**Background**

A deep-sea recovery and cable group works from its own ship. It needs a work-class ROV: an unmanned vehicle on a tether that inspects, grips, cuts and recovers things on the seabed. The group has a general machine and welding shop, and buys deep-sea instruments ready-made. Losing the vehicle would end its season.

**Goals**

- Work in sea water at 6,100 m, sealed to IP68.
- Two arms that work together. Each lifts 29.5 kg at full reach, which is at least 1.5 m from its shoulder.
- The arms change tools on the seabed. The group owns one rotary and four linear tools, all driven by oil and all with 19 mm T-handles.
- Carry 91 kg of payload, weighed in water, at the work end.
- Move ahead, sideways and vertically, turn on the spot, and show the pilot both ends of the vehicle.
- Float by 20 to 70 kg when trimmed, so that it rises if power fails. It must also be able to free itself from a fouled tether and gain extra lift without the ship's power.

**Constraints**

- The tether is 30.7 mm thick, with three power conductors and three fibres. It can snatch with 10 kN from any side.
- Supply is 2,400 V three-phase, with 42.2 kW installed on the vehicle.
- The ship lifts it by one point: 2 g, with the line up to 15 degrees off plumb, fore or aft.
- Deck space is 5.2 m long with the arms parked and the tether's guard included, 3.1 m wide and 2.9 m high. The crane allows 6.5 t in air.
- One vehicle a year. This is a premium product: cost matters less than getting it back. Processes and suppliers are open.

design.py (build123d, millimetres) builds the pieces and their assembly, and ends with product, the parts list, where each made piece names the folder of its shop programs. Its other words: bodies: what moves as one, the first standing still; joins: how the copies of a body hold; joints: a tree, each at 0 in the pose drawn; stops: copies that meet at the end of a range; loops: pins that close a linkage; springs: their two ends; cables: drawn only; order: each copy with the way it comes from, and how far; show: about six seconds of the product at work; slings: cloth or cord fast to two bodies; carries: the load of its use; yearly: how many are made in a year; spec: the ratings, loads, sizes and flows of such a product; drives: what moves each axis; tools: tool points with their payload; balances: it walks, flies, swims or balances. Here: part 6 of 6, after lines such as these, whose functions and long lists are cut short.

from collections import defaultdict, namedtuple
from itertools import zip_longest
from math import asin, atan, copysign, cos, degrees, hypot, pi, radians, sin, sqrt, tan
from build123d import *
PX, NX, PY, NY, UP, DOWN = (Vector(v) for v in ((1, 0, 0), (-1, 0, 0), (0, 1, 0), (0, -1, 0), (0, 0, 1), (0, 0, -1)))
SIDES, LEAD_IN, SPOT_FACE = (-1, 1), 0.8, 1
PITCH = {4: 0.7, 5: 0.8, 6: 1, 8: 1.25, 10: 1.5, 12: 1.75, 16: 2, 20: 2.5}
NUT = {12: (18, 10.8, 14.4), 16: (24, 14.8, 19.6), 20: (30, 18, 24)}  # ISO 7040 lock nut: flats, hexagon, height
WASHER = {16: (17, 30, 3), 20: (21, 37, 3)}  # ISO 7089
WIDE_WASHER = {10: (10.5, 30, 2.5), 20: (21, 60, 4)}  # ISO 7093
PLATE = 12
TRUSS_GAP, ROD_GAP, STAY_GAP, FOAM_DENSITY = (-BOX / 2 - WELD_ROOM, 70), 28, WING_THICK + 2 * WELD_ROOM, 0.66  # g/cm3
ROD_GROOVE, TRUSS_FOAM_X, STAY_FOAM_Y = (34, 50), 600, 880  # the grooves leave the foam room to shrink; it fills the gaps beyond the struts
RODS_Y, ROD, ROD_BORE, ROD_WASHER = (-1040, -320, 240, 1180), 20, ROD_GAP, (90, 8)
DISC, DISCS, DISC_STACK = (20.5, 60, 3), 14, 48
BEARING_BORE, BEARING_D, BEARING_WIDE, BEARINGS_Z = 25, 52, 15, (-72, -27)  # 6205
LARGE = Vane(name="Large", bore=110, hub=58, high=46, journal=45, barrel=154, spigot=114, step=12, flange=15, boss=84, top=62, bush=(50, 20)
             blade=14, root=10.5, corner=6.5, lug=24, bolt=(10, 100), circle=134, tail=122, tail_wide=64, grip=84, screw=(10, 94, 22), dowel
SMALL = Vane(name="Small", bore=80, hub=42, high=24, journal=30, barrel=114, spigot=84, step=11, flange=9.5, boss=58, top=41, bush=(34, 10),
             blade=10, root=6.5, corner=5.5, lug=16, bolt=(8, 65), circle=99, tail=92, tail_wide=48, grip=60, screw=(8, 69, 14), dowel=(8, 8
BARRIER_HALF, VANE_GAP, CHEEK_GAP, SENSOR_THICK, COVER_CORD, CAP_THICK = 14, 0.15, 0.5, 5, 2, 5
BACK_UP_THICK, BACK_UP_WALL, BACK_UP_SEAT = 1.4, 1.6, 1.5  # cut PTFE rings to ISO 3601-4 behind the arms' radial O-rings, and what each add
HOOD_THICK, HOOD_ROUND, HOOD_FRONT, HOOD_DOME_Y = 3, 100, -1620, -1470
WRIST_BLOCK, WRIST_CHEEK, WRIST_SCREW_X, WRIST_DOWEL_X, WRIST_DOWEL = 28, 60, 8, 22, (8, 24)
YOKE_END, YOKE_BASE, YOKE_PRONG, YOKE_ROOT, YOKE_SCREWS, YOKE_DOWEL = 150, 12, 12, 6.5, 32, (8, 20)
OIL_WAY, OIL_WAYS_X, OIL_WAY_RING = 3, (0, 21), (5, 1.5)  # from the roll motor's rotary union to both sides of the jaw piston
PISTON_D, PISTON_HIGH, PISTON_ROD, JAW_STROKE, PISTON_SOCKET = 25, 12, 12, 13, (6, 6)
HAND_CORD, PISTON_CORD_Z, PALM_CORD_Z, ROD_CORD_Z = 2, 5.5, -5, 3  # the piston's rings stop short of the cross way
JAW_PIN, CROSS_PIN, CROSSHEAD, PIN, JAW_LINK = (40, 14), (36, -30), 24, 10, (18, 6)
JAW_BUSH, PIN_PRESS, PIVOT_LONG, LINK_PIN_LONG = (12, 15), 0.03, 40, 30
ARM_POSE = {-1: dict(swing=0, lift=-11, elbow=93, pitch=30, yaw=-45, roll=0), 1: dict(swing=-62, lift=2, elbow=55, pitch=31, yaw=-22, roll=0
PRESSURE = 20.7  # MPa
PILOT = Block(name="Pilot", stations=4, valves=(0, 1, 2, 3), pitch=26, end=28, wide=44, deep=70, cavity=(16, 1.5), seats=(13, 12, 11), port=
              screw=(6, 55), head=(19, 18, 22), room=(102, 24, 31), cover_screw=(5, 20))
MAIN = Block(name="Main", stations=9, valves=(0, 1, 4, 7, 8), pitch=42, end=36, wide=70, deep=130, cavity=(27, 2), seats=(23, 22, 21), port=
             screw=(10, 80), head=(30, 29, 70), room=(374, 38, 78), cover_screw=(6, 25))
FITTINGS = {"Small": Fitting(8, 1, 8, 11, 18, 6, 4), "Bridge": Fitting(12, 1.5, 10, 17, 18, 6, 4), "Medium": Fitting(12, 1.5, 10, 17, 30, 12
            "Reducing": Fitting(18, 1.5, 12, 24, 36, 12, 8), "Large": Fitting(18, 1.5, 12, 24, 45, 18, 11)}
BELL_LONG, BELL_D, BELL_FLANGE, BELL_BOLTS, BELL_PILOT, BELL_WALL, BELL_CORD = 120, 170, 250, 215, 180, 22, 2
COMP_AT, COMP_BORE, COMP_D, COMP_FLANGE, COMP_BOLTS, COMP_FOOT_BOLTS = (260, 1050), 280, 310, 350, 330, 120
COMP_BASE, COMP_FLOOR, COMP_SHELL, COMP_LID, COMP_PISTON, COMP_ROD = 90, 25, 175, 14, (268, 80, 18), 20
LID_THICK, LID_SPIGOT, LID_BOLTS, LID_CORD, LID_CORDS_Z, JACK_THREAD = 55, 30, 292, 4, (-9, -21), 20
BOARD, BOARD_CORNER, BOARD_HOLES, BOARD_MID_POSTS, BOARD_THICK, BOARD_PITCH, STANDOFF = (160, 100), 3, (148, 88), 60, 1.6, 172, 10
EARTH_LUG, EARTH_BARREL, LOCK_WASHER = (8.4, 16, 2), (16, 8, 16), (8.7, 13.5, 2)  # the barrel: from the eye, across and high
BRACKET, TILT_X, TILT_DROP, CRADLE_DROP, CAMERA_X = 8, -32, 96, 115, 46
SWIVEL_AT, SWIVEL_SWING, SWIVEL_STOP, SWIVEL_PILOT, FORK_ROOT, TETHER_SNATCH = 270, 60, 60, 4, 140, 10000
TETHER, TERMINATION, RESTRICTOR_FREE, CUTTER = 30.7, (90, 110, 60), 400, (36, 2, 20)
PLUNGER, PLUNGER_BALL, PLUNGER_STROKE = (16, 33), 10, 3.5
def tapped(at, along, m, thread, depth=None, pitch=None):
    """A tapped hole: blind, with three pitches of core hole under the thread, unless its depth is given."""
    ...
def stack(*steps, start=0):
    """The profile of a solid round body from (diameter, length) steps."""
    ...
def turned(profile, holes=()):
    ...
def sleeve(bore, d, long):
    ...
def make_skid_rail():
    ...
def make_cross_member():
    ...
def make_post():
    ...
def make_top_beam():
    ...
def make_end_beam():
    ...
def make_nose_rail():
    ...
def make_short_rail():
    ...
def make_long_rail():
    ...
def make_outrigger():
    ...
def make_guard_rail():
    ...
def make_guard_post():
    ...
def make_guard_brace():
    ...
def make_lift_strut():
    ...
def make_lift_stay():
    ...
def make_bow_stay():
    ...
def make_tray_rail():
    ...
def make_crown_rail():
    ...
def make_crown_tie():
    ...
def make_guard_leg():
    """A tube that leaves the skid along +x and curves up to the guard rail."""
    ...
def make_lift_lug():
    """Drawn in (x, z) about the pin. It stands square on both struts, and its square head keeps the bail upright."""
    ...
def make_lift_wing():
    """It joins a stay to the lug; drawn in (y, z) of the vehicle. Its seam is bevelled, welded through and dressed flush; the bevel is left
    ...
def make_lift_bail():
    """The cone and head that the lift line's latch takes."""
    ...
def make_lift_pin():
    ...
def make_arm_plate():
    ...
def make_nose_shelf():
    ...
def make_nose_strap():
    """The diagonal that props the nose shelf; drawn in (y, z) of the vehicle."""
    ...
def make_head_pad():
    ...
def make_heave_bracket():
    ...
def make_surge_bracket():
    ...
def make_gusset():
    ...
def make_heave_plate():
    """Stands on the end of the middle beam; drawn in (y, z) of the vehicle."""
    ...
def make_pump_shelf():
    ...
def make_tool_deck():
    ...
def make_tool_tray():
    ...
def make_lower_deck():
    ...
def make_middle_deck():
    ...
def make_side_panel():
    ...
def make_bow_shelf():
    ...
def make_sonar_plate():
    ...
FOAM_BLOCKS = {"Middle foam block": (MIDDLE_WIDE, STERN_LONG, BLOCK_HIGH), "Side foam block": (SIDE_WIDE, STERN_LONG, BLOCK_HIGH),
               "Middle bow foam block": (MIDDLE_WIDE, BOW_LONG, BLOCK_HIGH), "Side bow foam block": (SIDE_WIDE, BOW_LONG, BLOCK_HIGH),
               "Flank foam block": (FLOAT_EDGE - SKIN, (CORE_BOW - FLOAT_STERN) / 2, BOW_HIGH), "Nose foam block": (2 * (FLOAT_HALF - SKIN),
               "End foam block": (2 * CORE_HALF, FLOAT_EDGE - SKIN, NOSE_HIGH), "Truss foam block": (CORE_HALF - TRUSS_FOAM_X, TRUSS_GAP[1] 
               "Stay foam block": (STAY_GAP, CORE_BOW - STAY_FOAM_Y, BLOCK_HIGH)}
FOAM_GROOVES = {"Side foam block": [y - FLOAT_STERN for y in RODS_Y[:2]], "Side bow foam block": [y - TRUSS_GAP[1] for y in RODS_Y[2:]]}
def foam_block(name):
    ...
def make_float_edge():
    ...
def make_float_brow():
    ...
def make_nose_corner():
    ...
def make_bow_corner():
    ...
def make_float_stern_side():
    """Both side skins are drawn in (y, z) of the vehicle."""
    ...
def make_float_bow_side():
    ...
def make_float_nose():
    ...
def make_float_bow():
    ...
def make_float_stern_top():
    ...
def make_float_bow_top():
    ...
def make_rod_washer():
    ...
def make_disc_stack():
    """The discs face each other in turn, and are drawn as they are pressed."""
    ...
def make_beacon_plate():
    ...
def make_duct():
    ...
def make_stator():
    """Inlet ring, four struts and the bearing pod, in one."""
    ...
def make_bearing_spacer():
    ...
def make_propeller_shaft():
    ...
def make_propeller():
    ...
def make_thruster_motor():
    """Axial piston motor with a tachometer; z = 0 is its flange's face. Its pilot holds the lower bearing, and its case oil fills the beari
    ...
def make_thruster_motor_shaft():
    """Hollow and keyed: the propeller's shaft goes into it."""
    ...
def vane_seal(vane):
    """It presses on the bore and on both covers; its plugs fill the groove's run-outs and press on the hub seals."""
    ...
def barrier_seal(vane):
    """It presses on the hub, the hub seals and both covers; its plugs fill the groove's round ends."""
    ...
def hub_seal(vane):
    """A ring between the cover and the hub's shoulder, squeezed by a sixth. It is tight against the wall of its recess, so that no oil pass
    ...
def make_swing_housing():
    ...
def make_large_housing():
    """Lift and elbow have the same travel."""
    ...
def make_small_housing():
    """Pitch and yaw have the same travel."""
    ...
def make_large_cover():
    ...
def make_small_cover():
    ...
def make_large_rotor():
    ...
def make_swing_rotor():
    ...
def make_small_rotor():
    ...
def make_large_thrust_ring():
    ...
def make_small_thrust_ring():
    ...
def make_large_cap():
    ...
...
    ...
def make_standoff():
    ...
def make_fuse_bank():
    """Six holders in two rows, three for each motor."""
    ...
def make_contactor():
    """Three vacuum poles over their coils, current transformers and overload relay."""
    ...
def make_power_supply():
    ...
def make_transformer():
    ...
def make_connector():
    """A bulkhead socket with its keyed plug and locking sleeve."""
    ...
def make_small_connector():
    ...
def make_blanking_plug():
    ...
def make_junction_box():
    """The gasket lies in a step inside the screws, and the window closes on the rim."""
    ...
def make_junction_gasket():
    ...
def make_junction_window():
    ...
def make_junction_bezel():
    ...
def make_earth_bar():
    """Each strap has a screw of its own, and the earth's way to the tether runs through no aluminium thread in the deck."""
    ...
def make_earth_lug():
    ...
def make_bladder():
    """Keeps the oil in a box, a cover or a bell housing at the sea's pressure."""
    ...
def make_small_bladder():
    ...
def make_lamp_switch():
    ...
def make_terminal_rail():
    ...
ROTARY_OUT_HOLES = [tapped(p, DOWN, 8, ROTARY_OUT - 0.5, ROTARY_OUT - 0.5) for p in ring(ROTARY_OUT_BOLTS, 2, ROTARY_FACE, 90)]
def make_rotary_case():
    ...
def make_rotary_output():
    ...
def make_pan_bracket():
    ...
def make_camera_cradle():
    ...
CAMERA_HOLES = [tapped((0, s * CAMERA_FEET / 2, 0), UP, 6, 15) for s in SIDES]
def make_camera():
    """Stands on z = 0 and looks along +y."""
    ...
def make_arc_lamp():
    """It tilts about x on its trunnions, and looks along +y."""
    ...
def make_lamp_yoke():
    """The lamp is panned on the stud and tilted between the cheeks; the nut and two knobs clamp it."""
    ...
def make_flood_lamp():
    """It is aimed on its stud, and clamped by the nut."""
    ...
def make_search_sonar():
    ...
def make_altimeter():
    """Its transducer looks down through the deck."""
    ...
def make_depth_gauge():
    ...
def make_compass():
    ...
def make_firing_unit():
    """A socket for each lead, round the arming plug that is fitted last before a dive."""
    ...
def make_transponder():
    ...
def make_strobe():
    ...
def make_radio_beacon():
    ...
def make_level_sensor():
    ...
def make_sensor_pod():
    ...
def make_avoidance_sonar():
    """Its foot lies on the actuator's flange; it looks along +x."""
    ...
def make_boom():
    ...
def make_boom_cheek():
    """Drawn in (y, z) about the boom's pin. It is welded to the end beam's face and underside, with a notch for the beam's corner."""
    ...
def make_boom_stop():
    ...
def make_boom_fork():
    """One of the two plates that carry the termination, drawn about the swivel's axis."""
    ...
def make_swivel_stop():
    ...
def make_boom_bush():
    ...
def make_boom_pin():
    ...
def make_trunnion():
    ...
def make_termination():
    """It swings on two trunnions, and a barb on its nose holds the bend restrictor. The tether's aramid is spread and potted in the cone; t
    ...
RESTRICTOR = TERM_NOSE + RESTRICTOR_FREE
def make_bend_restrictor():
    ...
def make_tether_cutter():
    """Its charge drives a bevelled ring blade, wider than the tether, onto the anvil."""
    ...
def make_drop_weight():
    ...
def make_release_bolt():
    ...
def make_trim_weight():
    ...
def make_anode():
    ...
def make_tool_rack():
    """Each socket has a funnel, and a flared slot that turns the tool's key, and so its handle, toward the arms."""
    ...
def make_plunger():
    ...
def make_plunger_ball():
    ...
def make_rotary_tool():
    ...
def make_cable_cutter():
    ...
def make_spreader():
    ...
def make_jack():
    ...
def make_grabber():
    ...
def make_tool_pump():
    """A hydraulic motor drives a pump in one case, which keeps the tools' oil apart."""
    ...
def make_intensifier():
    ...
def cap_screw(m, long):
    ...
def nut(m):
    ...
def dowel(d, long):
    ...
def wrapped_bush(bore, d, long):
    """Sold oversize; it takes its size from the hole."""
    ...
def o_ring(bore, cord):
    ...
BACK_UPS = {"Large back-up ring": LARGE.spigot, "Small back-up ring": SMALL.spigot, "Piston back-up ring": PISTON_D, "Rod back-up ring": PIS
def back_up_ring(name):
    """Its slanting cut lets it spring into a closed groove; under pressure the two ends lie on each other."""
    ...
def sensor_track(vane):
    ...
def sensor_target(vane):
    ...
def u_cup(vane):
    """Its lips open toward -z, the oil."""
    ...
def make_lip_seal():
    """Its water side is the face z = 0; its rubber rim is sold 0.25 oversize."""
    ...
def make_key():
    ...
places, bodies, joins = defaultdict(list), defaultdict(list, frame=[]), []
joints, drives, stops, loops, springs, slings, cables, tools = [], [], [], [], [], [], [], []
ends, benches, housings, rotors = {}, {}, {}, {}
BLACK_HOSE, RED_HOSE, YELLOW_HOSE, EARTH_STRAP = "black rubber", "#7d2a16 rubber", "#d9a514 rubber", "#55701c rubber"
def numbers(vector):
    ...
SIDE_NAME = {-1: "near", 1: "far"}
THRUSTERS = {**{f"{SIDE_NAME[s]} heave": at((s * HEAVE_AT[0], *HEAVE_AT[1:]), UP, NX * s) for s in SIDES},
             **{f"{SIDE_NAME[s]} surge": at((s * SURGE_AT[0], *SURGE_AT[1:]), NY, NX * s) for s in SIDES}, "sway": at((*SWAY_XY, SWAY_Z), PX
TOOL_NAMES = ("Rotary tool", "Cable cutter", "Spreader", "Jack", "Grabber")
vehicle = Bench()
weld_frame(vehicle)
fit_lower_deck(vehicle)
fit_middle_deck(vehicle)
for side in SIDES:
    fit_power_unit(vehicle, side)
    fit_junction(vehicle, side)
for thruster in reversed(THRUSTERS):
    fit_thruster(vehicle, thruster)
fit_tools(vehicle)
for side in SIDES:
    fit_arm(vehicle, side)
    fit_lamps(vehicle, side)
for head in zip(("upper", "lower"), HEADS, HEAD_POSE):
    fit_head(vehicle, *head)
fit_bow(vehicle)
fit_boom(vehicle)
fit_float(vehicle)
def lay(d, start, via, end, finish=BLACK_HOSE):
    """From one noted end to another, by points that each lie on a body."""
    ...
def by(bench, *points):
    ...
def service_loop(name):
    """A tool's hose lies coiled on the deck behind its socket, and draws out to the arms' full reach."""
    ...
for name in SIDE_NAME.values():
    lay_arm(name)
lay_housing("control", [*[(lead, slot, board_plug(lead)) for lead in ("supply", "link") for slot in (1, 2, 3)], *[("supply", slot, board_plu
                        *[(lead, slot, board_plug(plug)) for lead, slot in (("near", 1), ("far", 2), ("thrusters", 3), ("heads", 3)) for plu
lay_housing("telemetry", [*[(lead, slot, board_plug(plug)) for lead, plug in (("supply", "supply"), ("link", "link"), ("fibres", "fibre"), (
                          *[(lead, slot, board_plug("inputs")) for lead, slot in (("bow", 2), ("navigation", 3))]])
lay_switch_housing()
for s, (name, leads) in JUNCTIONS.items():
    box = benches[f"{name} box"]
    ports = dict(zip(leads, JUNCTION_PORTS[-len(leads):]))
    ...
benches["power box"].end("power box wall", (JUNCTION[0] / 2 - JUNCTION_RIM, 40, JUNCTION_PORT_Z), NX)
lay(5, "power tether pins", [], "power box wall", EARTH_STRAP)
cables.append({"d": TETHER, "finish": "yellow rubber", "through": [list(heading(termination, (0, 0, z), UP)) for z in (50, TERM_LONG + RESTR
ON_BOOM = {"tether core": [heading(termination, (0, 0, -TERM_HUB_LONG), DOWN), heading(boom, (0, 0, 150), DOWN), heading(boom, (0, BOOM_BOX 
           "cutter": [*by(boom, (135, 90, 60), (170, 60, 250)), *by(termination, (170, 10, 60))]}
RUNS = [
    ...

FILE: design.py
    ("control heads", "tool pump valve", 5, BLACK_HOSE, [(-185, 70, 200), (-90, -120, 180), (20, -300, 180), (55, -465, 190), (105, -645, 295)]),
    ("control heads", "intensifier valves", 5, BLACK_HOSE, [(-315, 135, 285), (-195, 45, 180), (-105, -110, 165), (40, -305, 165), (85, -635, 155), (230, -830, 150), (265, -1015, 140)]),
    ("near heave drain", "near heave return", 12, BLACK_HOSE, [(-940, -100, 1105), (-660, 140, 1085), (-630, 315, 1040), (-615, 460, 995), (-515, 660, 800)]),
    ("far heave drain", "far heave return", 12, BLACK_HOSE, [(930, -110, 1125), (730, 5, 1080), (555, 250, 845), (475, 360, 760), (30, 810, 760)]),
    ("near surge drain", "near surge return", 12, BLACK_HOSE, [(-875, -325, 770), (-865, -100, 755), (-575, 215, 755), (-530, 540, 760), (-410, 715, 745)]),
    ("far surge drain", "far surge return", 12, BLACK_HOSE, [(875, -340, 770), (875, -110, 740), (715, 45, 740)]),
    ("sway drain", "sway return", 12, BLACK_HOSE, [(-250, -205, 800), (-265, -70, 795), (-220, 465, 755), (-190, 780, 745)]),
    ("telemetry navigation", "firing command", 6, RED_HOSE, [(-220, 590, 400), (-110, 640, 440), (-70, 900, 470), (-35, 1200, 440)]),
    ("transponder", "firing transponder", 6, RED_HOSE, [(-100, 175, 2270), (-100, 70, 2255), (-100, 55, 2200), (-100, 55, 2100), (-100, 55, 1400), (-100, 55, 1230), (-100, 60, 1120), (-70, 330, 1000), (-30, 750, 850), (20, 1100, 700), (30, 1240, 480)]),
    ("switch earth", "switch bar earth", 5, EARTH_STRAP, [(265, 205, 165)]),
    ("transformer earth", "transformer bar earth", 5, EARTH_STRAP, [(270, 470, 165)]),
    ("signal box earth", "signal box bar earth", 5, EARTH_STRAP, [(-630, 775, 240), (-525, 775, 220), (-410, 625, 145), (-65, 590, 140), (115, 435, 160)]),
    ("power box earth", "power box bar earth", 5, EARTH_STRAP, [(610, 250, 215), (470, 270, 175)]),
    ("far shelf earth", "far shelf bar earth", 5, EARTH_STRAP, [(745, 50, 755), (720, -70, 720), (690, -100, 600), (560, -90, 510), (490, -30, 480), (470, 130, 420), (330, 300, 250)]),
    ("near shelf earth", "middle deck earth", 5, EARTH_STRAP, [(-715, 90, 750), (-600, 95, 790), (-500, 155, 760)]),
]
for start, end, d, finish, points in RUNS:
    lay(d, start, [*ON_BOOM.get(start, ()), *by(vehicle, *points), *ON_BOOM.get(end, ()), *service_loop(end)], end, finish)
for name in THRUSTERS:
    lay(5, f"{name} stator earth", [], f"{name} bracket earth", EARTH_STRAP)
for s, name in SIDE_NAME.items():
    lay(5, f"{name} motor earth", [], f"{name} motor shelf earth", EARTH_STRAP)
    lay(5, f"{name} base earth", by(benches[name]["base"], (-s * 195, 145, -35), (-s * 215, 150, -5)), f"{name} plate earth", EARTH_STRAP)


# ==== Pieces

YELLOW, WHITE, BLACK, STEEL = "#f2b407 paint", "#faf4e4 paint", "#1b1920 paint", "stainless steel"
ANODISED, TITANIUM = "black anodised aluminium", "#35333b paint"
MARINE = "aluminium 5052-H32"
LIFTING = "aluminium 6082-T6"  # the lift truss, and the beams and rails that it stands on
ALLOY, STAINLESS = "aluminium 6061-T6", "stainless steel 316"
DUPLEX = "stainless steel 2205"
SYNTACTIC = "epoxy resin with hollow glass spheres"
GRADE_5 = "titanium grade 5"


def threads(bores):
    return [{"male": False, "d": b.d, "pitch": b.pitch, "from": numbers(b.at), "to": numbers(b.at + b.along * b.thread)} for b in bores if b.thread]


def stud(m, start, end, pitch=None):
    return [{"male": True, "d": m, "pitch": pitch or PITCH[m], "from": [0, 0, start], "to": [0, 0, end]}]


def made(material, finish, *names):
    return {name: {"folder": name.lower().replace(" ", "_"), "material": material, "finish": finish} for name in names}


def bought(what, material, finish, grams, screwed=()):
    return {"bought": what, "material": material, "finish": finish, "grams": grams, **({"threads": screwed} if screwed else {})}


def subsea(what, finish, grams, screwed=()):
    return bought(f"{what}, 6,100 m", "titanium", finish, grams, screwed or stud(12, 0, -PLATE))


PUMP_MOTOR = "oil-filled induction motor 18.6 kW, 2400 V three-phase, 1750 rpm, with its own compensator"
PUMP = "pressure-compensated axial piston pump 28 cc, 207 bar, SAE B, with relief valve, case drained to its inlet"
THRUSTER_MOTOR = "hydraulic piston motor 19 cc, 207 bar, with case drain and tachometer"
ROLL_MOTOR = "hydraulic orbital motor 50 cc, 207 bar, with output flange, two-way rotary union and potted angle sensor, 6,100 m"
ROTARY = "hydraulic rotary actuator 80 N m, 180 degrees, with potted angle sensor, 6,100 m"
ARC_LAMP = "arc lamp 120 V 400 W in its yoke, 6,100 m"
BALL_PLUNGER = "ball plunger M16 x 33, socket, stainless, 50 to 110 N"
pieces = {
    **made(LIFTING, YELLOW, "Top beam", "End beam", "Nose rail", "Short rail", "Long rail", "Lift strut", "Lift stay", "Bow stay", "Lift lug", "Lift wing"),
    **made(MARINE, YELLOW, "Skid rail", "Cross member", "Post", "Outrigger", "Guard rail", "Guard post", "Guard brace",
           "Tray rail", "Crown rail", "Crown tie", "Arm plate", "Nose shelf", "Nose strap", "Head pad", "Heave bracket", "Surge bracket", "Gusset", "Heave plate", "Pump shelf", "Tool deck", "Bow shelf", "Sonar plate",
           "Boom cheek", "Boom stop", "Boom", "Boom fork", "Swivel stop", "Beacon plate"),
    **made(MARINE, BLACK, "Lower deck", "Middle deck", "Side panel", "Shoulder hood", "Hood roof", "Lamp bracket", "Pan bracket", "Camera cradle"),
    **made(MARINE, "#fbf3ec paint", "Tool tray"),
    **made(MARINE, "aluminium", "Chassis", "Switch chassis", "Junction bezel", "Rod washer"),
    **made("ABS", WHITE, "Float stern side", "Float bow side", "Float nose", "Float bow", "Float stern top", "Float bow top", "Float edge", "Float brow", "Nose corner", "Bow corner"),
    **made(ALLOY, YELLOW, "Guard leg"),
    **made(ALLOY, "aluminium", "Bearing spacer"),
    **made(ALLOY, ANODISED, "Stator", "Propeller", "Swing housing", "Large housing", "Small housing", "Large cover", "Small cover", "Arm base", "Shoulder neck", "Upper arm shell", "Forearm shell", "Wrist cheek", "Wrist block",
           "Roll yoke", "Hand barrel", "Palm", "Pilot block", "Main block", "Pilot cover", "Main cover", "Bell housing", "Compensator base", "Compensator shell", "Compensator lid", "Compensator piston", "Junction box"),
    **made(DUPLEX, STEEL, "Lift pin", "Boom pin", "Propeller shaft", "Large rotor", "Swing rotor", "Small rotor", "Jaw piston", "Jaw", "Crosshead", "Jaw link"),
    **made(STAINLESS, STEEL, "Large cap", "Small cap", "Compensator rod", "Housing band", "Motor band", "Termination", "Trunnion", "Earth bar"),
    **made(STAINLESS, "#6a3430 paint", "Lift bail"),
    **made("stainless steel 304", STEEL, "Compensator spring"),
    **made(GRADE_5, TITANIUM, "Housing tube", "Blank lid", "Port lid"),
    **made("acetal (POM)", "#3f3846 plastic", "Duct"),
    **made("acetal (POM)", "black plastic", "Housing saddle", "Motor saddle"),
    **made("phenolic laminate", "#4a3426 plastic", "Boom bush"),
    **made("HDPE", "black plastic", "Tool rack"),
    **made("acrylic", "clear", "Junction window"),
    **made("rubber NBR", "black rubber", "Junction gasket", "Pilot gasket", "Main gasket", "Housing liner", "Motor liner"),
    **made("phosphor bronze", "bronze", "Large thrust ring", "Small thrust ring"),
    **made("mild steel S235", BLACK, "Drop weight"),
    **made("FR4", "green", "Valve board", "Telemetry board"),
    "Pump motor": bought(PUMP_MOTOR, "aluminium", BLACK, 163400, threads(HPU_MOTOR_HOLES)),
    "Pump motor shaft": bought(PUMP_MOTOR, "steel", "bright steel", 1600),
    "Coupling": bought("flexible shaft coupling, bores 42 and 22.2 with keyways", "stainless steel", STEEL, 2600),
    "Pump": bought(PUMP, "cast iron", BLACK, 21600),
    "Pump shaft": bought(PUMP, "steel", "bright steel", 400),
    "Filter": bought("pressure filter 10 micron with check valve, 207 bar", "stainless steel", BLACK, 9000, stud(16, 0, -through_stud(16))),
    "Thruster motor": bought(THRUSTER_MOTOR, "steel", "#1a1c30 paint", 8700),
    "Thruster motor shaft": bought(THRUSTER_MOTOR, "steel", "bright steel", 205),
    "Roll motor": bought(ROLL_MOTOR, "steel", BLACK, 2200, threads(ROLL_MOTOR_HOLES)),
    "Roll flange": bought(ROLL_MOTOR, "stainless steel", BLACK, 750, threads(ROLL_FLANGE_HOLES)),
    "Rotary actuator": bought(ROTARY, "aluminium", "#161c38 paint", 2800),
    "Rotary output": bought(ROTARY, "stainless steel", STEEL, 680, threads(ROTARY_OUT_HOLES)),
    "Main valve": bought("cartridge servo valve 40 L/min, 207 bar, with O-rings and back-up rings, wet coil 24 V 2 W", "stainless steel", STEEL, 560, stud(MAIN.cavity[0], 0, -0.6 * MAIN.cavity[0], MAIN.cavity[1])),
    "Pilot valve": bought("cartridge servo valve 6 L/min, 207 bar, with lock, overload and thermal relief at 230 bar, pressure sensor, O-rings and back-up rings, wet coil 24 V 2 W", "stainless steel", STEEL, 85,
                          stud(PILOT.cavity[0], 0, -0.6 * PILOT.cavity[0], PILOT.cavity[1])),
    **{f"{size} fitting": bought(f"hydraulic hose end M{end.m} x {end.pitch:g} with O-ring, for hose {end.hose} mm across", "stainless steel", STEEL, grams, stud(end.m, 0, -end.screwed, end.pitch))
       for (size, end), grams in zip(FITTINGS.items(), (9, 24, 38, 78, 105))},
    "Gallery plug": bought("screw plug M12 x 1.5 with O-ring, 400 bar", "stainless steel", STEEL, 22, stud(12, 0, -10, 1.5)),
    "Shut-off valve": bought("in-line solenoid shut-off valve M18 x 1.5 with O-ring and hose end, 20 L/min, 207 bar, normally shut, potted coil 24 V 2 W", "stainless steel", STEEL, 260, stud(18, 0, -12, 1.5)),
    "Check valve": bought("in-line check valve M18 x 1.5 with O-ring and hose end, opens at 1 bar", "stainless steel", STEEL, 82, stud(18, 0, -12, 1.5)),
    "Fill coupling": bought("self-sealing quick coupling M12 x 1.5 with O-ring and cap", "stainless steel", STEEL, 90, stud(12, 0, -10, 1.5)),
    "Relief valve": bought("relief valve 1 bar with vent and test port, M12 x 1.5 with O-ring, tight against 6,100 m", "titanium", TITANIUM, 25, stud(12, 0, -10, 1.5)),
    "Port plug": bought("screw plug M8 x 1 with O-ring, 400 bar", "stainless steel", STEEL, 7, stud(8, 0, -8, 1)),
    "Diaphragm": bought(f"rolling diaphragm {COMP_BORE} / {COMP_PISTON[0]}, nitrile on polyester fabric", "rubber NBR", "black rubber", 340),
    "Tool pump": bought("hydraulic motor-pump unit 20 L/min with start valve and servo valve", "stainless steel", "aluminium", 38000),
    "Intensifier": bought("hydraulic intensifier 690 bar with solenoid valves", "stainless steel", STEEL, 7500),
    **{name: bought(f"hydraulic {name.lower()} with T-handle", "steel", BLACK, grams) for name, grams in zip(TOOL_NAMES, (9000, 9500, 10500, 11000, 7000))},
    "Transformer": bought("oil-filled transformer 5 kW, 2400 V to 120 V, with fused windings and its own compensator", "steel", BLACK, 150000),
    "Contactor": bought("contactor of three single-pole vacuum relays 8 kV 30 A, cast in resin with insulated leads, with overload relay, coil 24 V", "epoxy resin", "#7a3b26 plastic", 2900),
    "Fuse bank": bought("six fuse links 3.6 kV 16 A to DIN 43625, e = 192, in cast resin holders with screw caps and insulated leads", "epoxy resin", "#7a3b26 plastic", 10500),
    "Power supply": bought("power supply 120 V to 24 V 300 W", "aluminium", "aluminium", 900),
    "Connector": bought("subsea bulkhead connector M20 x 1.5 with O-ring and keyed plug, 6,100 m", "titanium", "black rubber", 160, stud(20, 0, -14, 1.5)),
    "Small connector": bought("subsea bulkhead connector M12 x 1.5 with O-ring and keyed plug, 6,100 m", "titanium", "black rubber", 28, stud(12, 0, -8, 1.5)),
    "Blanking plug": bought("screw plug M20 x 1.5 with O-ring", "titanium", TITANIUM, 50, stud(20, 0, -14, 1.5)),
    "Small bladder": bought("bladder compensator 12 cc in a guard, M12 x 1.5 with O-ring", "PA6", "black plastic", 25, stud(12, 0, -8, 1.5)),
    "Lamp switch": bought("potted solid-state switch, six fused channels 120 V 5 A, serial control 24 V, 6,100 m", "epoxy resin", "black plastic", 380),
    "Firing unit": subsea("safe-and-arm firing unit, two shunted channels, with decoder, depth switch, arming plug and its own battery", TITANIUM, 4800),
    "Bladder": bought("bladder compensator 0.4 L in a guard, M20 x 1.5 with O-ring", "PA6", "black plastic", 520, stud(20, 0, -14, 1.5)),
    "Terminal rail": bought("terminal rail, 12 blocks, 3 kV 32 A", "PA6", "#5878a8 plastic", 520),
    "Standoff": bought("board spacer M4 x 10 with stud", "stainless steel", STEEL, 3.5, [*stud(4, 0, -8), *threads([tapped((0, 0, STANDOFF), DOWN, 4, 8)])]),
    "Camera": subsea("video camera 24 V 10 W", "aluminium", 3200, threads(CAMERA_HOLES)),
    "Arc lamp": bought(ARC_LAMP, "titanium", BLACK, 3100),
    "Lamp yoke": bought(ARC_LAMP, "titanium", BLACK, 300, stud(12, 0, -through_stud(12, BRACKET))),
    "Flood lamp": subsea("filament lamp 120 V 250 W", BLACK, 1900, stud(12, 0, -through_stud(12))),
    "Search sonar": subsea("swept-frequency search sonar 24 V", BLACK, 9500, stud(12, 0, -through_stud(12))),
    "Avoidance sonar": bought("avoidance sonar 160 kHz 24 V, 6,100 m", "titanium", BLACK, 3300),
    "Altimeter": bought("altimeter 150 m 24 V, flanged, 6,100 m", "titanium", BLACK, 1500),
    "Depth gauge": subsea("quartz depth gauge 24 V", STEEL, 1400),
    "Compass": subsea("fluxgate compass 24 V", TITANIUM, 900),
    "Transponder": subsea("acoustic transponder with its own cell", BLACK, 900),
    "Strobe": subsea("light beacon with its own cell", "clear", 350),
    "Radio beacon": subsea("radio beacon with its own cell", BLACK, 320),
    "Level sensor": subsea("draw-wire potentiometer 10 k", STEEL, 250),
    "Sensor pod": subsea("potted junction pod, 37 ways", BLACK, 900, stud(16, 0, -through_stud(16, HOOD_THICK))),
    "Tether cutter": subsea("explosive tether cutter, blade 34 mm", STEEL, 850, stud(CUTTER[0], 0, -CUTTER[2], CUTTER[1])),
    "Release bolt": bought("explosive release bolt M16", "stainless steel", STEEL, 400, stud(16, 0, -40)),
    "Bend restrictor": bought(f"polyurethane bend restrictor for 30.7 mm cable, {RESTRICTOR} long, least radius 460", "TPU", "black rubber", 1650),
    "Anode": bought("zinc hull anode 3 kg", "zinc", "zinc", 3000),
    "Trim weight": bought("lead ballast block 22.5 kg", "lead", BLACK, 22500),
    "Plunger": bought(BALL_PLUNGER, "stainless steel", STEEL, 39.5, stud(PLUNGER[0], 0, -PLUNGER[1])),
    "Plunger ball": bought(BALL_PLUNGER, "stainless steel", STEEL, 4.1),
    "Lip seal": bought("rotary shaft seal 25 x 40 x 7, nbr, pressure type for 5 bar", "rubber", "black rubber", 11.8),
    "Jaw bush": bought("wrapped composite bush 10 x 12 x 15, bronze-backed", "bronze strip with PTFE lining", "bronze", 4.2),
    "Wide washer M10": bought("large washer ISO7093 M10, 30 x 2.5, stainless", "stainless steel", STEEL, 12),
    "Earth lug": bought("crimp cable lug M8, 16 mm2, 90 degrees, tinned", "copper", "tin", 10),
    "Lock washer M8": bought("wedge-locking washer pair M8, 13.5 x 2, stainless", "stainless steel", STEEL, 1.3),
    "Wide washer M20": bought("large washer ISO7093 M20, 60 x 4, stainless", "stainless steel", STEEL, 78),
    "Disc spring stack": bought(f"{DISCS} disc springs {DISC[1]} x {DISC[0]} x {DISC[2]} in series, 66 free, 10 kN at {DISC_STACK}, nickel alloy 718", "stainless steel", STEEL, 850),
    "Key": bought("parallel key DIN6885 A 6 x 6 x 32, stainless", "stainless steel", STEEL, 8.6),
    **{name: {"bought": "BEARING 6205"} for name in ("Bearing inner ring", "Bearing outer ring")},
    **{name: {"bought": size} for name, size in (("Housing ring", "ORING 253x4"), ("Large cover ring", "ORING 110x2"), ("Small cover ring", "ORING 80x2"), ("Motor ring", "ORING 48x2"),
                                                 ("Bell ring", "ORING 180x2"), ("Pump ring", "ORING 102x2"), ("Piston ring", "ORING 21x2"), ("Rod ring", "ORING 12x2"), ("Oil way ring", "ORING 5x1.5"))},

    # Fasteners are A4-80, set with a conducting jointing compound. The seats of anodes, earth lugs and valve blocks are masked from paint and anodising
    **{name: {"bought": size, "material": STAINLESS, "finish": STEEL} for name, size in (
        ("Jaw pivot", f"ISO2338 {PIN}x{PIVOT_LONG}"), ("Link pin", f"ISO2338 {PIN}x{LINK_PIN_LONG}"), ("Yoke dowel", "ISO2338 8x20"), ("Wrist dowel", "ISO2338 8x24"),
        *[(f"Nut M{m}", f"ISO7040 M{m}") for m in NUT], *[(f"Washer M{m}", f"ISO7089 M{m}") for m in WASHER],
        *[(name, name.replace("Screw", "ISO4762").replace("Rod", "ROD").replace("Dowel", "ISO2338")) for name in places if name.startswith(("Screw M", "Rod M", "Dowel"))])},
}
for vane, grams in ((LARGE, 21), (SMALL, 7)):
    sensor = f"potted inductive ring encoder {vane.journal} x {vane.sensor} x {SENSOR_THICK}, 5 V analogue, without contact or hollow, 6,100 m"
    pieces[f"{vane.name} shaft seal"] = bought(f"hydraulic rod seal {vane.journal} x {vane.seal[0]} x {vane.seal[1]}, polyurethane u-cup, 400 bar", "TPU, 93 Shore A", "blue", round(grams / 4.4, 1))
    pieces[f"{vane.name} sensor track"] = bought(sensor, "epoxy resin", "blue plastic", 0.7 * grams)
    pieces[f"{vane.name} sensor target"] = bought(sensor, "epoxy resin", "black plastic", 0.3 * grams)
    pieces[f"{vane.name} bush"] = bought(f"wrapped composite bush {vane.journal} x {vane.bush[0]} x {vane.bush[1]}, bronze-backed, 140 MPa swinging", "bronze strip with PTFE lining", "bronze", 2.7 * grams)
    for part, ends_in, share in (("vane", " and end plugs", 0.11), ("barrier", " and end plugs", 0.11), ("hub", "", 0.04)):
        pieces[f"{vane.name} {part} seal"] = bought(f"moulded {part} seal with PTFE cap{ends_in}, from the seal set for vane actuator {vane.bore} x {vane.high}, 250 bar", "rubber NBR", "black rubber", round(share * grams, 1))
for name, d in BACK_UPS.items():
    grams = pi * (d - BACK_UP_WALL) * BACK_UP_WALL * BACK_UP_THICK * 2.16 / 1000
    pieces[name] = {**bought(f"cut back-up ring ISO 3601-4, {d - 2 * BACK_UP_WALL:g} x {d:g} x {BACK_UP_THICK}, PTFE, 400 bar", "PTFE", "white plastic", round(grams, 1)), "flexible": True}
for name, male in (("Jaw piston", stud(10, ROD_SHOULDER + 20, ROD_SHOULDER + 3.2)), ("Crosshead", threads(CROSSHEAD_HOLES)), ("Compensator piston", threads(COMP_PISTON_HOLES)),
                   ("Compensator rod", [*stud(12, -COMP_ROD_SCREWED, -3.6), *stud(16, COMP_NUT + 22, COMP_NUT + 4.2)])):
    pieces[name]["threads"] = male
for name, (wide, long, high) in FOAM_BLOCKS.items():
    grooves = len(FOAM_GROOVES.get(name, ())) * ROD_GROOVE[0] * ROD_GROOVE[1]
    pieces[name] = bought(f"{'grooved ' * bool(grooves)}syntactic foam block {wide:g} x {long:g} x {high:g}, {FOAM_DENSITY} g/cm3, 6,100 m", SYNTACTIC, WHITE,
                          round((wide * long - grooves) * high * FOAM_DENSITY / 1000, -2))


def both(**moves):
    """The same move of both arms, mirrored, to angles counted from the straight, hanging arm."""
    return {f"{SIDE_NAME[s]} {axis}": (-s * angle if axis in ("swing", "yaw", "roll") else angle) - ARM_POSE[s].get(axis, 0) for s in SIDES for axis, angle in moves.items()}


def flow(start, end, bore):
    """Oil at the pumps' pressure, from one fitting's mouth to another's."""
    inlet, outlet = (numbers(Vector(ends[name][1]) - 3 * Vector(ends[name][2])) for name in (start, end))
    return {"of": "hydraulic oil", "bar": round(10 * PRESSURE), "in": inlet, "out": outlet, "bore": bore}


def screws_turn(turns):
    """The five propellers, and the two pumps that feed them."""
    return {name: 360 * turns for name in (*THRUSTERS, "near pump", "far pump")}


product = {
    "name": "Advanced Tethered Vehicle, deep-sea work-class ROV",
    "yearly": 1,
    "pieces": pieces,
    "bodies": dict(bodies),
    "joins": joins,
    "joints": joints,
    "drives": drives,
    "stops": stops,
    "loops": loops,
    "springs": springs,
    "slings": slings,
    "cables": cables,
    "tools": tools,
    "order": vehicle.steps,
    "balances": True,
    "carries": [{"on": ["Tool tray-1"], "newtons": 893}],
    "spec": {"size": [2743, 4267, None], "grams": 5900000, "volts": 2400, "watts": 42200, "ip": 68,
             "loads": [*[{"in": f"{piece}-1", "bar": round(10 * PRESSURE)} for piece in ("Large housing", "Small housing", "Hand barrel", "Main block", "Pilot block")],
                       {"on": "Termination-1", "newtons": TETHER_SNATCH, "way": [0, 1, 0]}],
             "flows": [flow(f"near main {line}", f"far tap {line}", 6) for line in "PT"]},
    "show": [
        {"move": {**screws_turn(2), **both(swing=20, lift=20, elbow=85, pitch=10, yaw=0), "near swing": 0, "boom": 45, "swivel": 35, "sonar tilt": 60, "upper pan": 25, "lower pan": -25}, "seconds": 1.4},
        {"move": {**screws_turn(4), **both(swing=0, lift=65, elbow=25, pitch=-10, yaw=0, roll=90, jaw=JAW_STROKE), "upper tilt": -20, "lower tilt": -20, "upper pan": 0, "lower pan": 0}, "seconds": 1.5},
        {"move": {**screws_turn(6), **both(swing=18, lift=40, elbow=40, pitch=-30, yaw=30, roll=0), "upper tilt": 10, "lower tilt": 0}, "seconds": 1.2},
        {"move": {**screws_turn(7), **both(jaw=0)}, "seconds": 0.6},
        {"move": {**screws_turn(9), **both(swing=5, lift=15, elbow=105, pitch=15, yaw=10, roll=-90), "boom": 70, "swivel": -25}, "seconds": 1.5},
    ],
}


def copies(piece, shape):
    return [place * shape for place in places[piece]]


if __name__ == "__main__":
    assembly = Compound(children=[
        *copies("Skid rail", make_skid_rail()),  # Skid rail
        *copies("Cross member", make_cross_member()),  # Cross member
        *copies("Tray rail", make_tray_rail()),  # Tray rail
        *copies("Tool deck", make_tool_deck()),  # Tool deck
        *copies("Post", make_post()),  # Post
        *copies("Short rail", make_short_rail()),  # Short rail
        *copies("Long rail", make_long_rail()),  # Long rail
        *copies("Outrigger", make_outrigger()),  # Outrigger
        *copies("Guard rail", make_guard_rail()),  # Guard rail
        *copies("Guard leg", make_guard_leg()),  # Guard leg
        *copies("Pump shelf", make_pump_shelf()),  # Pump shelf
        *copies("Guard post", make_guard_post()),  # Guard post
        *copies("Top beam", make_top_beam()),  # Top beam
        *copies("End beam", make_end_beam()),  # End beam
        *copies("Nose rail", make_nose_rail()),  # Nose rail
        *copies("Guard brace", make_guard_brace()),  # Guard brace
        *copies("Head pad", make_head_pad()),  # Head pad
        *copies("Arm plate", make_arm_plate()),  # Arm plate
        *copies("Nose shelf", make_nose_shelf()),  # Nose shelf
        *copies("Nose strap", make_nose_strap()),  # Nose strap
        *copies("Heave plate", make_heave_plate()),  # Heave plate
        *copies("Heave bracket", make_heave_bracket()),  # Heave bracket
        *copies("Gusset", make_gusset()),  # Gusset
        *copies("Surge bracket", make_surge_bracket()),  # Surge bracket
        *copies("Lift strut", make_lift_strut()),  # Lift strut
        *copies("Lift lug", make_lift_lug()),  # Lift lug
        *copies("Lift stay", make_lift_stay()),  # Lift stay
        *copies("Bow stay", make_bow_stay()),  # Bow stay
        *copies("Lift wing", make_lift_wing()),  # Lift wing
        *copies("Bow shelf", make_bow_shelf()),  # Bow shelf
        *copies("Sonar plate", make_sonar_plate()),  # Sonar plate
        *copies("Boom cheek", make_boom_cheek()),  # Boom cheek
        *copies("Boom stop", make_boom_stop()),  # Boom stop
        *copies("Lower deck", make_lower_deck()),  # Lower deck
        *copies("Housing saddle", make_housing_saddle()),  # Housing saddle
        *copies("Housing tube", make_housing_tube()),  # Housing tube
        *copies("Blank lid", make_blank_lid()),  # Blank lid
        *copies("Housing ring", o_ring(253, LID_CORD)),  # Housing ring
        *copies("Port lid", make_port_lid()),  # Port lid
        *copies("Connector", make_connector()),  # Connector
        *copies("Relief valve", make_relief_valve()),  # Relief valve
        *copies("Chassis", make_chassis()),  # Chassis
        *copies("Standoff", make_standoff()),  # Standoff
        *copies("Valve board", make_valve_board()),  # Valve board
        *copies("Housing liner", make_housing_liner()),  # Housing liner
        *copies("Housing band", make_housing_band()),  # Housing band
        *copies("Telemetry board", make_telemetry_board()),  # Telemetry board
        *copies("Contactor", make_contactor()),  # Contactor
        *copies("Switch chassis", make_switch_chassis()),  # Switch chassis
        *copies("Fuse bank", make_fuse_bank()),  # Fuse bank
        *copies("Power supply", make_power_supply()),  # Power supply
        *copies("Transformer", make_transformer()),  # Transformer
        *copies("Altimeter", make_altimeter()),  # Altimeter
        *copies("Depth gauge", make_depth_gauge()),  # Depth gauge
        *copies("Firing unit", make_firing_unit()),  # Firing unit
        *copies("Trim weight", make_trim_weight()),  # Trim weight
        *copies("Anode", make_anode()),  # Anode
        *copies("Earth bar", make_earth_bar()),  # Earth bar
        *copies("Earth lug", make_earth_lug()),  # Earth lug
        *copies("Lock washer M8", sleeve(*LOCK_WASHER)),  # Lock washer M8
        *copies("Drop weight", make_drop_weight()),  # Drop weight
        *copies("Release bolt", make_release_bolt()),  # Release bolt
        *copies("Middle deck", make_middle_deck()),  # Middle deck
        *copies("Main block", make_main_block()),  # Main block
        *copies("Main valve", make_main_valve()),  # Main valve
        *copies("Main gasket", make_main_gasket()),  # Main gasket
        *copies("Main cover", make_main_cover()),  # Main cover
        *copies("Large fitting", hose_end(FITTINGS["Large"])),  # Large fitting
        *copies("Reducing fitting", hose_end(FITTINGS["Reducing"])),  # Reducing fitting
        *copies("Shut-off valve", make_shut_off_valve()),  # Shut-off valve
        *copies("Check valve", hose_end(FITTINGS["Reducing"])),  # Check valve
        *copies("Medium fitting", hose_end(FITTINGS["Medium"])),  # Medium fitting
        *copies("Bridge fitting", hose_end(FITTINGS["Bridge"])),  # Bridge fitting
        *copies("Small fitting", hose_end(FITTINGS["Small"])),  # Small fitting
        *copies("Pilot block", make_pilot_block()),  # Pilot block
        *copies("Pilot valve", make_pilot_valve()),  # Pilot valve
        *copies("Pilot gasket", make_pilot_gasket()),  # Pilot gasket
        *copies("Pilot cover", make_pilot_cover()),  # Pilot cover
        *copies("Small bladder", make_small_bladder()),  # Small bladder
        *copies("Small connector", make_small_connector()),  # Small connector
        *copies("Gallery plug", make_gallery_plug()),  # Gallery plug
        *copies("Port plug", make_port_plug()),  # Port plug
        *copies("Filter", make_filter()),  # Filter
        *copies("Compensator base", make_compensator_base()),  # Compensator base
        *copies("Fill coupling", make_fill_coupling()),  # Fill coupling
        *copies("Diaphragm", make_diaphragm()),  # Diaphragm
        *copies("Compensator shell", make_compensator_shell()),  # Compensator shell
        *copies("Compensator piston", make_compensator_piston()),  # Compensator piston
        *copies("Compensator rod", make_compensator_rod()),  # Compensator rod
        *copies("Compensator spring", make_compensator_spring()),  # Compensator spring
        *copies("Compensator lid", make_compensator_lid()),  # Compensator lid
        *copies("Level sensor", make_level_sensor()),  # Level sensor
        *copies("Motor saddle", make_motor_saddle()),  # Motor saddle
        *copies("Pump motor", make_pump_motor()),  # Pump motor
        *copies("Pump motor shaft", make_pump_motor_shaft()),  # Pump motor shaft
        *copies("Coupling", make_coupling()),  # Coupling
        *copies("Bell ring", o_ring(BELL_PILOT, BELL_CORD)),  # Bell ring
        *copies("Pump ring", o_ring(102, BELL_CORD)),  # Pump ring
        *copies("Bell housing", make_bell_housing()),  # Bell housing
        *copies("Pump", make_pump()),  # Pump
        *copies("Pump shaft", make_pump_shaft()),  # Pump shaft
        *copies("Motor liner", make_motor_liner()),  # Motor liner
        *copies("Motor band", make_motor_band()),  # Motor band
        *copies("Side panel", make_side_panel()),  # Side panel
        *copies("Junction box", make_junction_box()),  # Junction box
        *copies("Terminal rail", make_terminal_rail()),  # Terminal rail
        *copies("Lamp switch", make_lamp_switch()),  # Lamp switch
        *copies("Blanking plug", make_blanking_plug()),  # Blanking plug
        *copies("Bladder", make_bladder()),  # Bladder
        *copies("Junction gasket", make_junction_gasket()),  # Junction gasket
        *copies("Junction window", make_junction_window()),  # Junction window
        *copies("Junction bezel", make_junction_bezel()),  # Junction bezel
        *copies("Stator", make_stator()),  # Stator
        *copies("Lip seal", make_lip_seal()),  # Lip seal
        *copies("Propeller shaft", make_propeller_shaft()),  # Propeller shaft
        *copies("Bearing inner ring", sleeve(BEARING_BORE, 33.6, BEARING_WIDE)),  # Bearing inner ring
        *copies("Bearing outer ring", sleeve(33.7, BEARING_D, BEARING_WIDE)),  # Bearing outer ring
        *copies("Bearing spacer", make_bearing_spacer()),  # Bearing spacer
        *copies("Thruster motor", make_thruster_motor()),  # Thruster motor
        *copies("Thruster motor shaft", make_thruster_motor_shaft()),  # Thruster motor shaft
        *copies("Motor ring", o_ring(48, 2)),  # Motor ring
        *copies("Key", make_key()),  # Key
        *copies("Propeller", make_propeller()),  # Propeller
        *copies("Duct", make_duct()),  # Duct
        *copies("Tool tray", make_tool_tray()),  # Tool tray
        *copies("Tool pump", make_tool_pump()),  # Tool pump
        *copies("Intensifier", make_intensifier()),  # Intensifier
        *copies("Tool rack", make_tool_rack()),  # Tool rack
        *copies("Rotary tool", make_rotary_tool()),  # Rotary tool
        *copies("Cable cutter", make_cable_cutter()),  # Cable cutter
        *copies("Spreader", make_spreader()),  # Spreader
        *copies("Jack", make_jack()),  # Jack
        *copies("Grabber", make_grabber()),  # Grabber
        *copies("Plunger", make_plunger()),  # Plunger
        *copies("Plunger ball", make_plunger_ball()),  # Plunger ball
        *copies("Arm base", make_arm_base()),  # Arm base
        *copies("Swing housing", make_swing_housing()),  # Swing housing
        *copies("Large housing", make_large_housing()),  # Large housing
        *copies("Large barrier seal", barrier_seal(LARGE)),  # Large barrier seal
        *copies("Swing rotor", make_swing_rotor()),  # Swing rotor
        *copies("Large vane seal", vane_seal(LARGE)),  # Large vane seal
        *copies("Large cover", make_large_cover()),  # Large cover
        *copies("Large shaft seal", u_cup(LARGE)),  # Large shaft seal
        *copies("Large bush", wrapped_bush(LARGE.journal, *LARGE.bush)),  # Large bush
        *copies("Large thrust ring", make_large_thrust_ring()),  # Large thrust ring
        *copies("Large hub seal", hub_seal(LARGE)),  # Large hub seal
        *copies("Large back-up ring", back_up_ring("Large back-up ring")),  # Large back-up ring
        *copies("Large cover ring", o_ring(110, COVER_CORD)),  # Large cover ring
        *copies("Large sensor track", sensor_track(LARGE)),  # Large sensor track
        *copies("Large sensor target", sensor_target(LARGE)),  # Large sensor target
        *copies("Shoulder neck", make_shoulder_neck()),  # Shoulder neck
        *copies("Large cap", make_large_cap()),  # Large cap
        *copies("Large rotor", make_large_rotor()),  # Large rotor
        *copies("Upper arm shell", make_upper_arm_shell()),  # Upper arm shell
        *copies("Small housing", make_small_housing()),  # Small housing
        *copies("Small barrier seal", barrier_seal(SMALL)),  # Small barrier seal
        *copies("Small rotor", make_small_rotor()),  # Small rotor
        *copies("Small vane seal", vane_seal(SMALL)),  # Small vane seal
        *copies("Small cover", make_small_cover()),  # Small cover
        *copies("Small shaft seal", u_cup(SMALL)),  # Small shaft seal
        *copies("Small bush", wrapped_bush(SMALL.journal, *SMALL.bush)),  # Small bush
        *copies("Small thrust ring", make_small_thrust_ring()),  # Small thrust ring
        *copies("Small hub seal", hub_seal(SMALL)),  # Small hub seal
        *copies("Small back-up ring", back_up_ring("Small back-up ring")),  # Small back-up ring
        *copies("Small cover ring", o_ring(80, COVER_CORD)),  # Small cover ring
        *copies("Small sensor track", sensor_track(SMALL)),  # Small sensor track
        *copies("Small sensor target", sensor_target(SMALL)),  # Small sensor target
        *copies("Forearm shell", make_forearm_shell()),  # Forearm shell
        *copies("Wrist block", make_wrist_block()),  # Wrist block
        *copies("Wrist dowel", dowel(*WRIST_DOWEL)),  # Wrist dowel
        *copies("Wrist cheek", make_wrist_cheek()),  # Wrist cheek
        *copies("Small cap", make_small_cap()),  # Small cap
        *copies("Roll yoke", make_roll_yoke()),  # Roll yoke
        *copies("Yoke dowel", dowel(*YOKE_DOWEL)),  # Yoke dowel
        *copies("Roll motor", make_roll_motor()),  # Roll motor
        *copies("Roll flange", make_roll_flange()),  # Roll flange
        *copies("Oil way ring", o_ring(*OIL_WAY_RING)),  # Oil way ring
        *copies("Hand barrel", make_hand_barrel()),  # Hand barrel
        *copies("Jaw piston", make_jaw_piston()),  # Jaw piston
        *copies("Piston back-up ring", back_up_ring("Piston back-up ring")),  # Piston back-up ring
        *copies("Piston ring", o_ring(21, HAND_CORD)),  # Piston ring
        *copies("Palm", make_palm()),  # Palm
        *copies("Rod back-up ring", back_up_ring("Rod back-up ring")),  # Rod back-up ring
        *copies("Rod ring", o_ring(PISTON_ROD, HAND_CORD)),  # Rod ring
        *copies("Crosshead", make_crosshead()),  # Crosshead
        *copies("Jaw bush", wrapped_bush(PIN, *JAW_BUSH)),  # Jaw bush
        *copies("Jaw", make_jaw()),  # Jaw
        *copies("Jaw pivot", dowel(PIN, PIVOT_LONG)),  # Jaw pivot
        *copies("Jaw link", make_jaw_link()),  # Jaw link
        *copies("Link pin", dowel(PIN, LINK_PIN_LONG)),  # Link pin
        *copies("Shoulder hood", make_shoulder_hood()),  # Shoulder hood
        *copies("Hood roof", make_hood_roof()),  # Hood roof
        *copies("Sensor pod", make_sensor_pod()),  # Sensor pod
        *copies("Lamp bracket", make_lamp_bracket()),  # Lamp bracket
        *copies("Arc lamp", make_arc_lamp()),  # Arc lamp
        *copies("Lamp yoke", make_lamp_yoke()),  # Lamp yoke
        *copies("Rotary actuator", make_rotary_case()),  # Rotary actuator
        *copies("Rotary output", make_rotary_output()),  # Rotary output
        *copies("Pan bracket", make_pan_bracket()),  # Pan bracket
        *copies("Camera cradle", make_camera_cradle()),  # Camera cradle
        *copies("Camera", make_camera()),  # Camera
        *copies("Avoidance sonar", make_avoidance_sonar()),  # Avoidance sonar
        *copies("Flood lamp", make_flood_lamp()),  # Flood lamp
        *copies("Search sonar", make_search_sonar()),  # Search sonar
        *copies("Boom", make_boom()),  # Boom
        *copies("Boom fork", make_boom_fork()),  # Boom fork
        *copies("Swivel stop", make_swivel_stop()),  # Swivel stop
        *copies("Trunnion", make_trunnion()),  # Trunnion
        *copies("Boom bush", make_boom_bush()),  # Boom bush
        *copies("Termination", make_termination()),  # Termination
        *copies("Tether cutter", make_tether_cutter()),  # Tether cutter
        *copies("Bend restrictor", make_bend_restrictor()),  # Bend restrictor
        *copies("Boom pin", make_boom_pin()),  # Boom pin
        *copies("Float stern top", make_float_stern_top()),  # Float stern top
        *copies("Float bow top", make_float_bow_top()),  # Float bow top
        *copies("Middle foam block", foam_block("Middle foam block")),  # Middle foam block
        *copies("Side foam block", foam_block("Side foam block")),  # Side foam block
        *copies("Middle bow foam block", foam_block("Middle bow foam block")),  # Middle bow foam block
        *copies("Side bow foam block", foam_block("Side bow foam block")),  # Side bow foam block
        *copies("Nose foam block", foam_block("Nose foam block")),  # Nose foam block
        *copies("Flank foam block", foam_block("Flank foam block")),  # Flank foam block
        *copies("End foam block", foam_block("End foam block")),  # End foam block
        *copies("Truss foam block", foam_block("Truss foam block")),  # Truss foam block
        *copies("Stay foam block", foam_block("Stay foam block")),  # Stay foam block
        *copies("Float edge", make_float_edge()),  # Float edge
        *copies("Float brow", make_float_brow()),  # Float brow
        *copies("Nose corner", make_nose_corner()),  # Nose corner
        *copies("Bow corner", make_bow_corner()),  # Bow corner
        *copies("Float stern side", make_float_stern_side()),  # Float stern side
        *copies("Float bow side", make_float_bow_side()),  # Float bow side
        *copies("Float nose", make_float_nose()),  # Float nose
        *copies("Float bow", make_float_bow()),  # Float bow
        *copies("Crown rail", make_crown_rail()),  # Crown rail
        *copies("Crown tie", make_crown_tie()),  # Crown tie
        *copies("Beacon plate", make_beacon_plate()),  # Beacon plate
        *copies("Transponder", make_transponder()),  # Transponder
        *copies("Strobe", make_strobe()),  # Strobe
        *copies("Radio beacon", make_radio_beacon()),  # Radio beacon
        *copies("Compass", make_compass()),  # Compass
        *copies("Rod washer", make_rod_washer()),  # Rod washer
        *copies("Disc spring stack", make_disc_stack()),  # Disc spring stack
        *copies("Lift bail", make_lift_bail()),  # Lift bail
        *copies("Lift pin", make_lift_pin()),  # Lift pin
        *copies("Screw M4x8", cap_screw(4, 8)),  # Screw M4x8
        *copies("Screw M4x10", cap_screw(4, 10)),  # Screw M4x10
        *copies("Screw M5x12", cap_screw(5, 12)),  # Screw M5x12
        *copies("Screw M5x20", cap_screw(5, 20)),  # Screw M5x20
        *copies("Screw M6x12", cap_screw(6, 12)),  # Screw M6x12
        *copies("Screw M6x16", cap_screw(6, 16)),  # Screw M6x16
        *copies("Screw M6x20", cap_screw(6, 20)),  # Screw M6x20
        *copies("Screw M6x25", cap_screw(6, 25)),  # Screw M6x25
        *copies("Screw M6x35", cap_screw(6, 35)),  # Screw M6x35
        *copies("Screw M6x55", cap_screw(6, 55)),  # Screw M6x55
        *copies("Screw M6x70", cap_screw(6, 70)),  # Screw M6x70
        *copies("Screw M6x90", cap_screw(6, 90)),  # Screw M6x90
        *copies("Screw M8x16", cap_screw(8, 16)),  # Screw M8x16
        *copies("Screw M8x20", cap_screw(8, 20)),  # Screw M8x20
        *copies("Screw M8x25", cap_screw(8, 25)),  # Screw M8x25
        *copies("Screw M8x30", cap_screw(8, 30)),  # Screw M8x30
        *copies("Screw M8x65", cap_screw(8, 65)),  # Screw M8x65
        *copies("Screw M8x80", cap_screw(8, 80)),  # Screw M8x80
        *copies("Screw M8x200", cap_screw(8, 200)),  # Screw M8x200
        *copies("Screw M10x25", cap_screw(10, 25)),  # Screw M10x25
        *copies("Screw M10x30", cap_screw(10, 30)),  # Screw M10x30
        *copies("Screw M10x35", cap_screw(10, 35)),  # Screw M10x35
        *copies("Screw M10x45", cap_screw(10, 45)),  # Screw M10x45
        *copies("Screw M10x80", cap_screw(10, 80)),  # Screw M10x80
        *copies("Screw M10x90", cap_screw(10, 90)),  # Screw M10x90
        *copies("Screw M10x100", cap_screw(10, 100)),  # Screw M10x100
        *copies("Screw M10x110", cap_screw(10, 110)),  # Screw M10x110
        *copies("Screw M10x130", cap_screw(10, 130)),  # Screw M10x130
        *copies("Screw M12x35", cap_screw(12, 35)),  # Screw M12x35
        *copies("Screw M12x45", cap_screw(12, 45)),  # Screw M12x45
        *copies("Screw M16x45", cap_screw(16, 45)),  # Screw M16x45
        *copies("Dowel 8x70", dowel(8, 70)),  # Dowel 8x70
        *copies("Dowel 10x90", dowel(10, 90)),  # Dowel 10x90
        *copies("Dowel 10x100", dowel(10, 100)),  # Dowel 10x100
        *copies("Rod M20x1220", turned(stack((ROD, 1220), start=-1220))),  # Rod M20x1220
        *copies("Rod M20x1270", turned(stack((ROD, 1270), start=-1270))),  # Rod M20x1270
        *copies("Nut M12", nut(12)),  # Nut M12
        *copies("Nut M16", nut(16)),  # Nut M16
        *copies("Nut M20", nut(20)),  # Nut M20
        *copies("Washer M16", sleeve(*WASHER[16])),  # Washer M16
        *copies("Washer M20", sleeve(*WASHER[20])),  # Washer M20
        *copies("Wide washer M10", sleeve(*WIDE_WASHER[10])),  # Wide washer M10
        *copies("Wide washer M20", sleeve(*WIDE_WASHER[20])),  # Wide washer M20
    ])
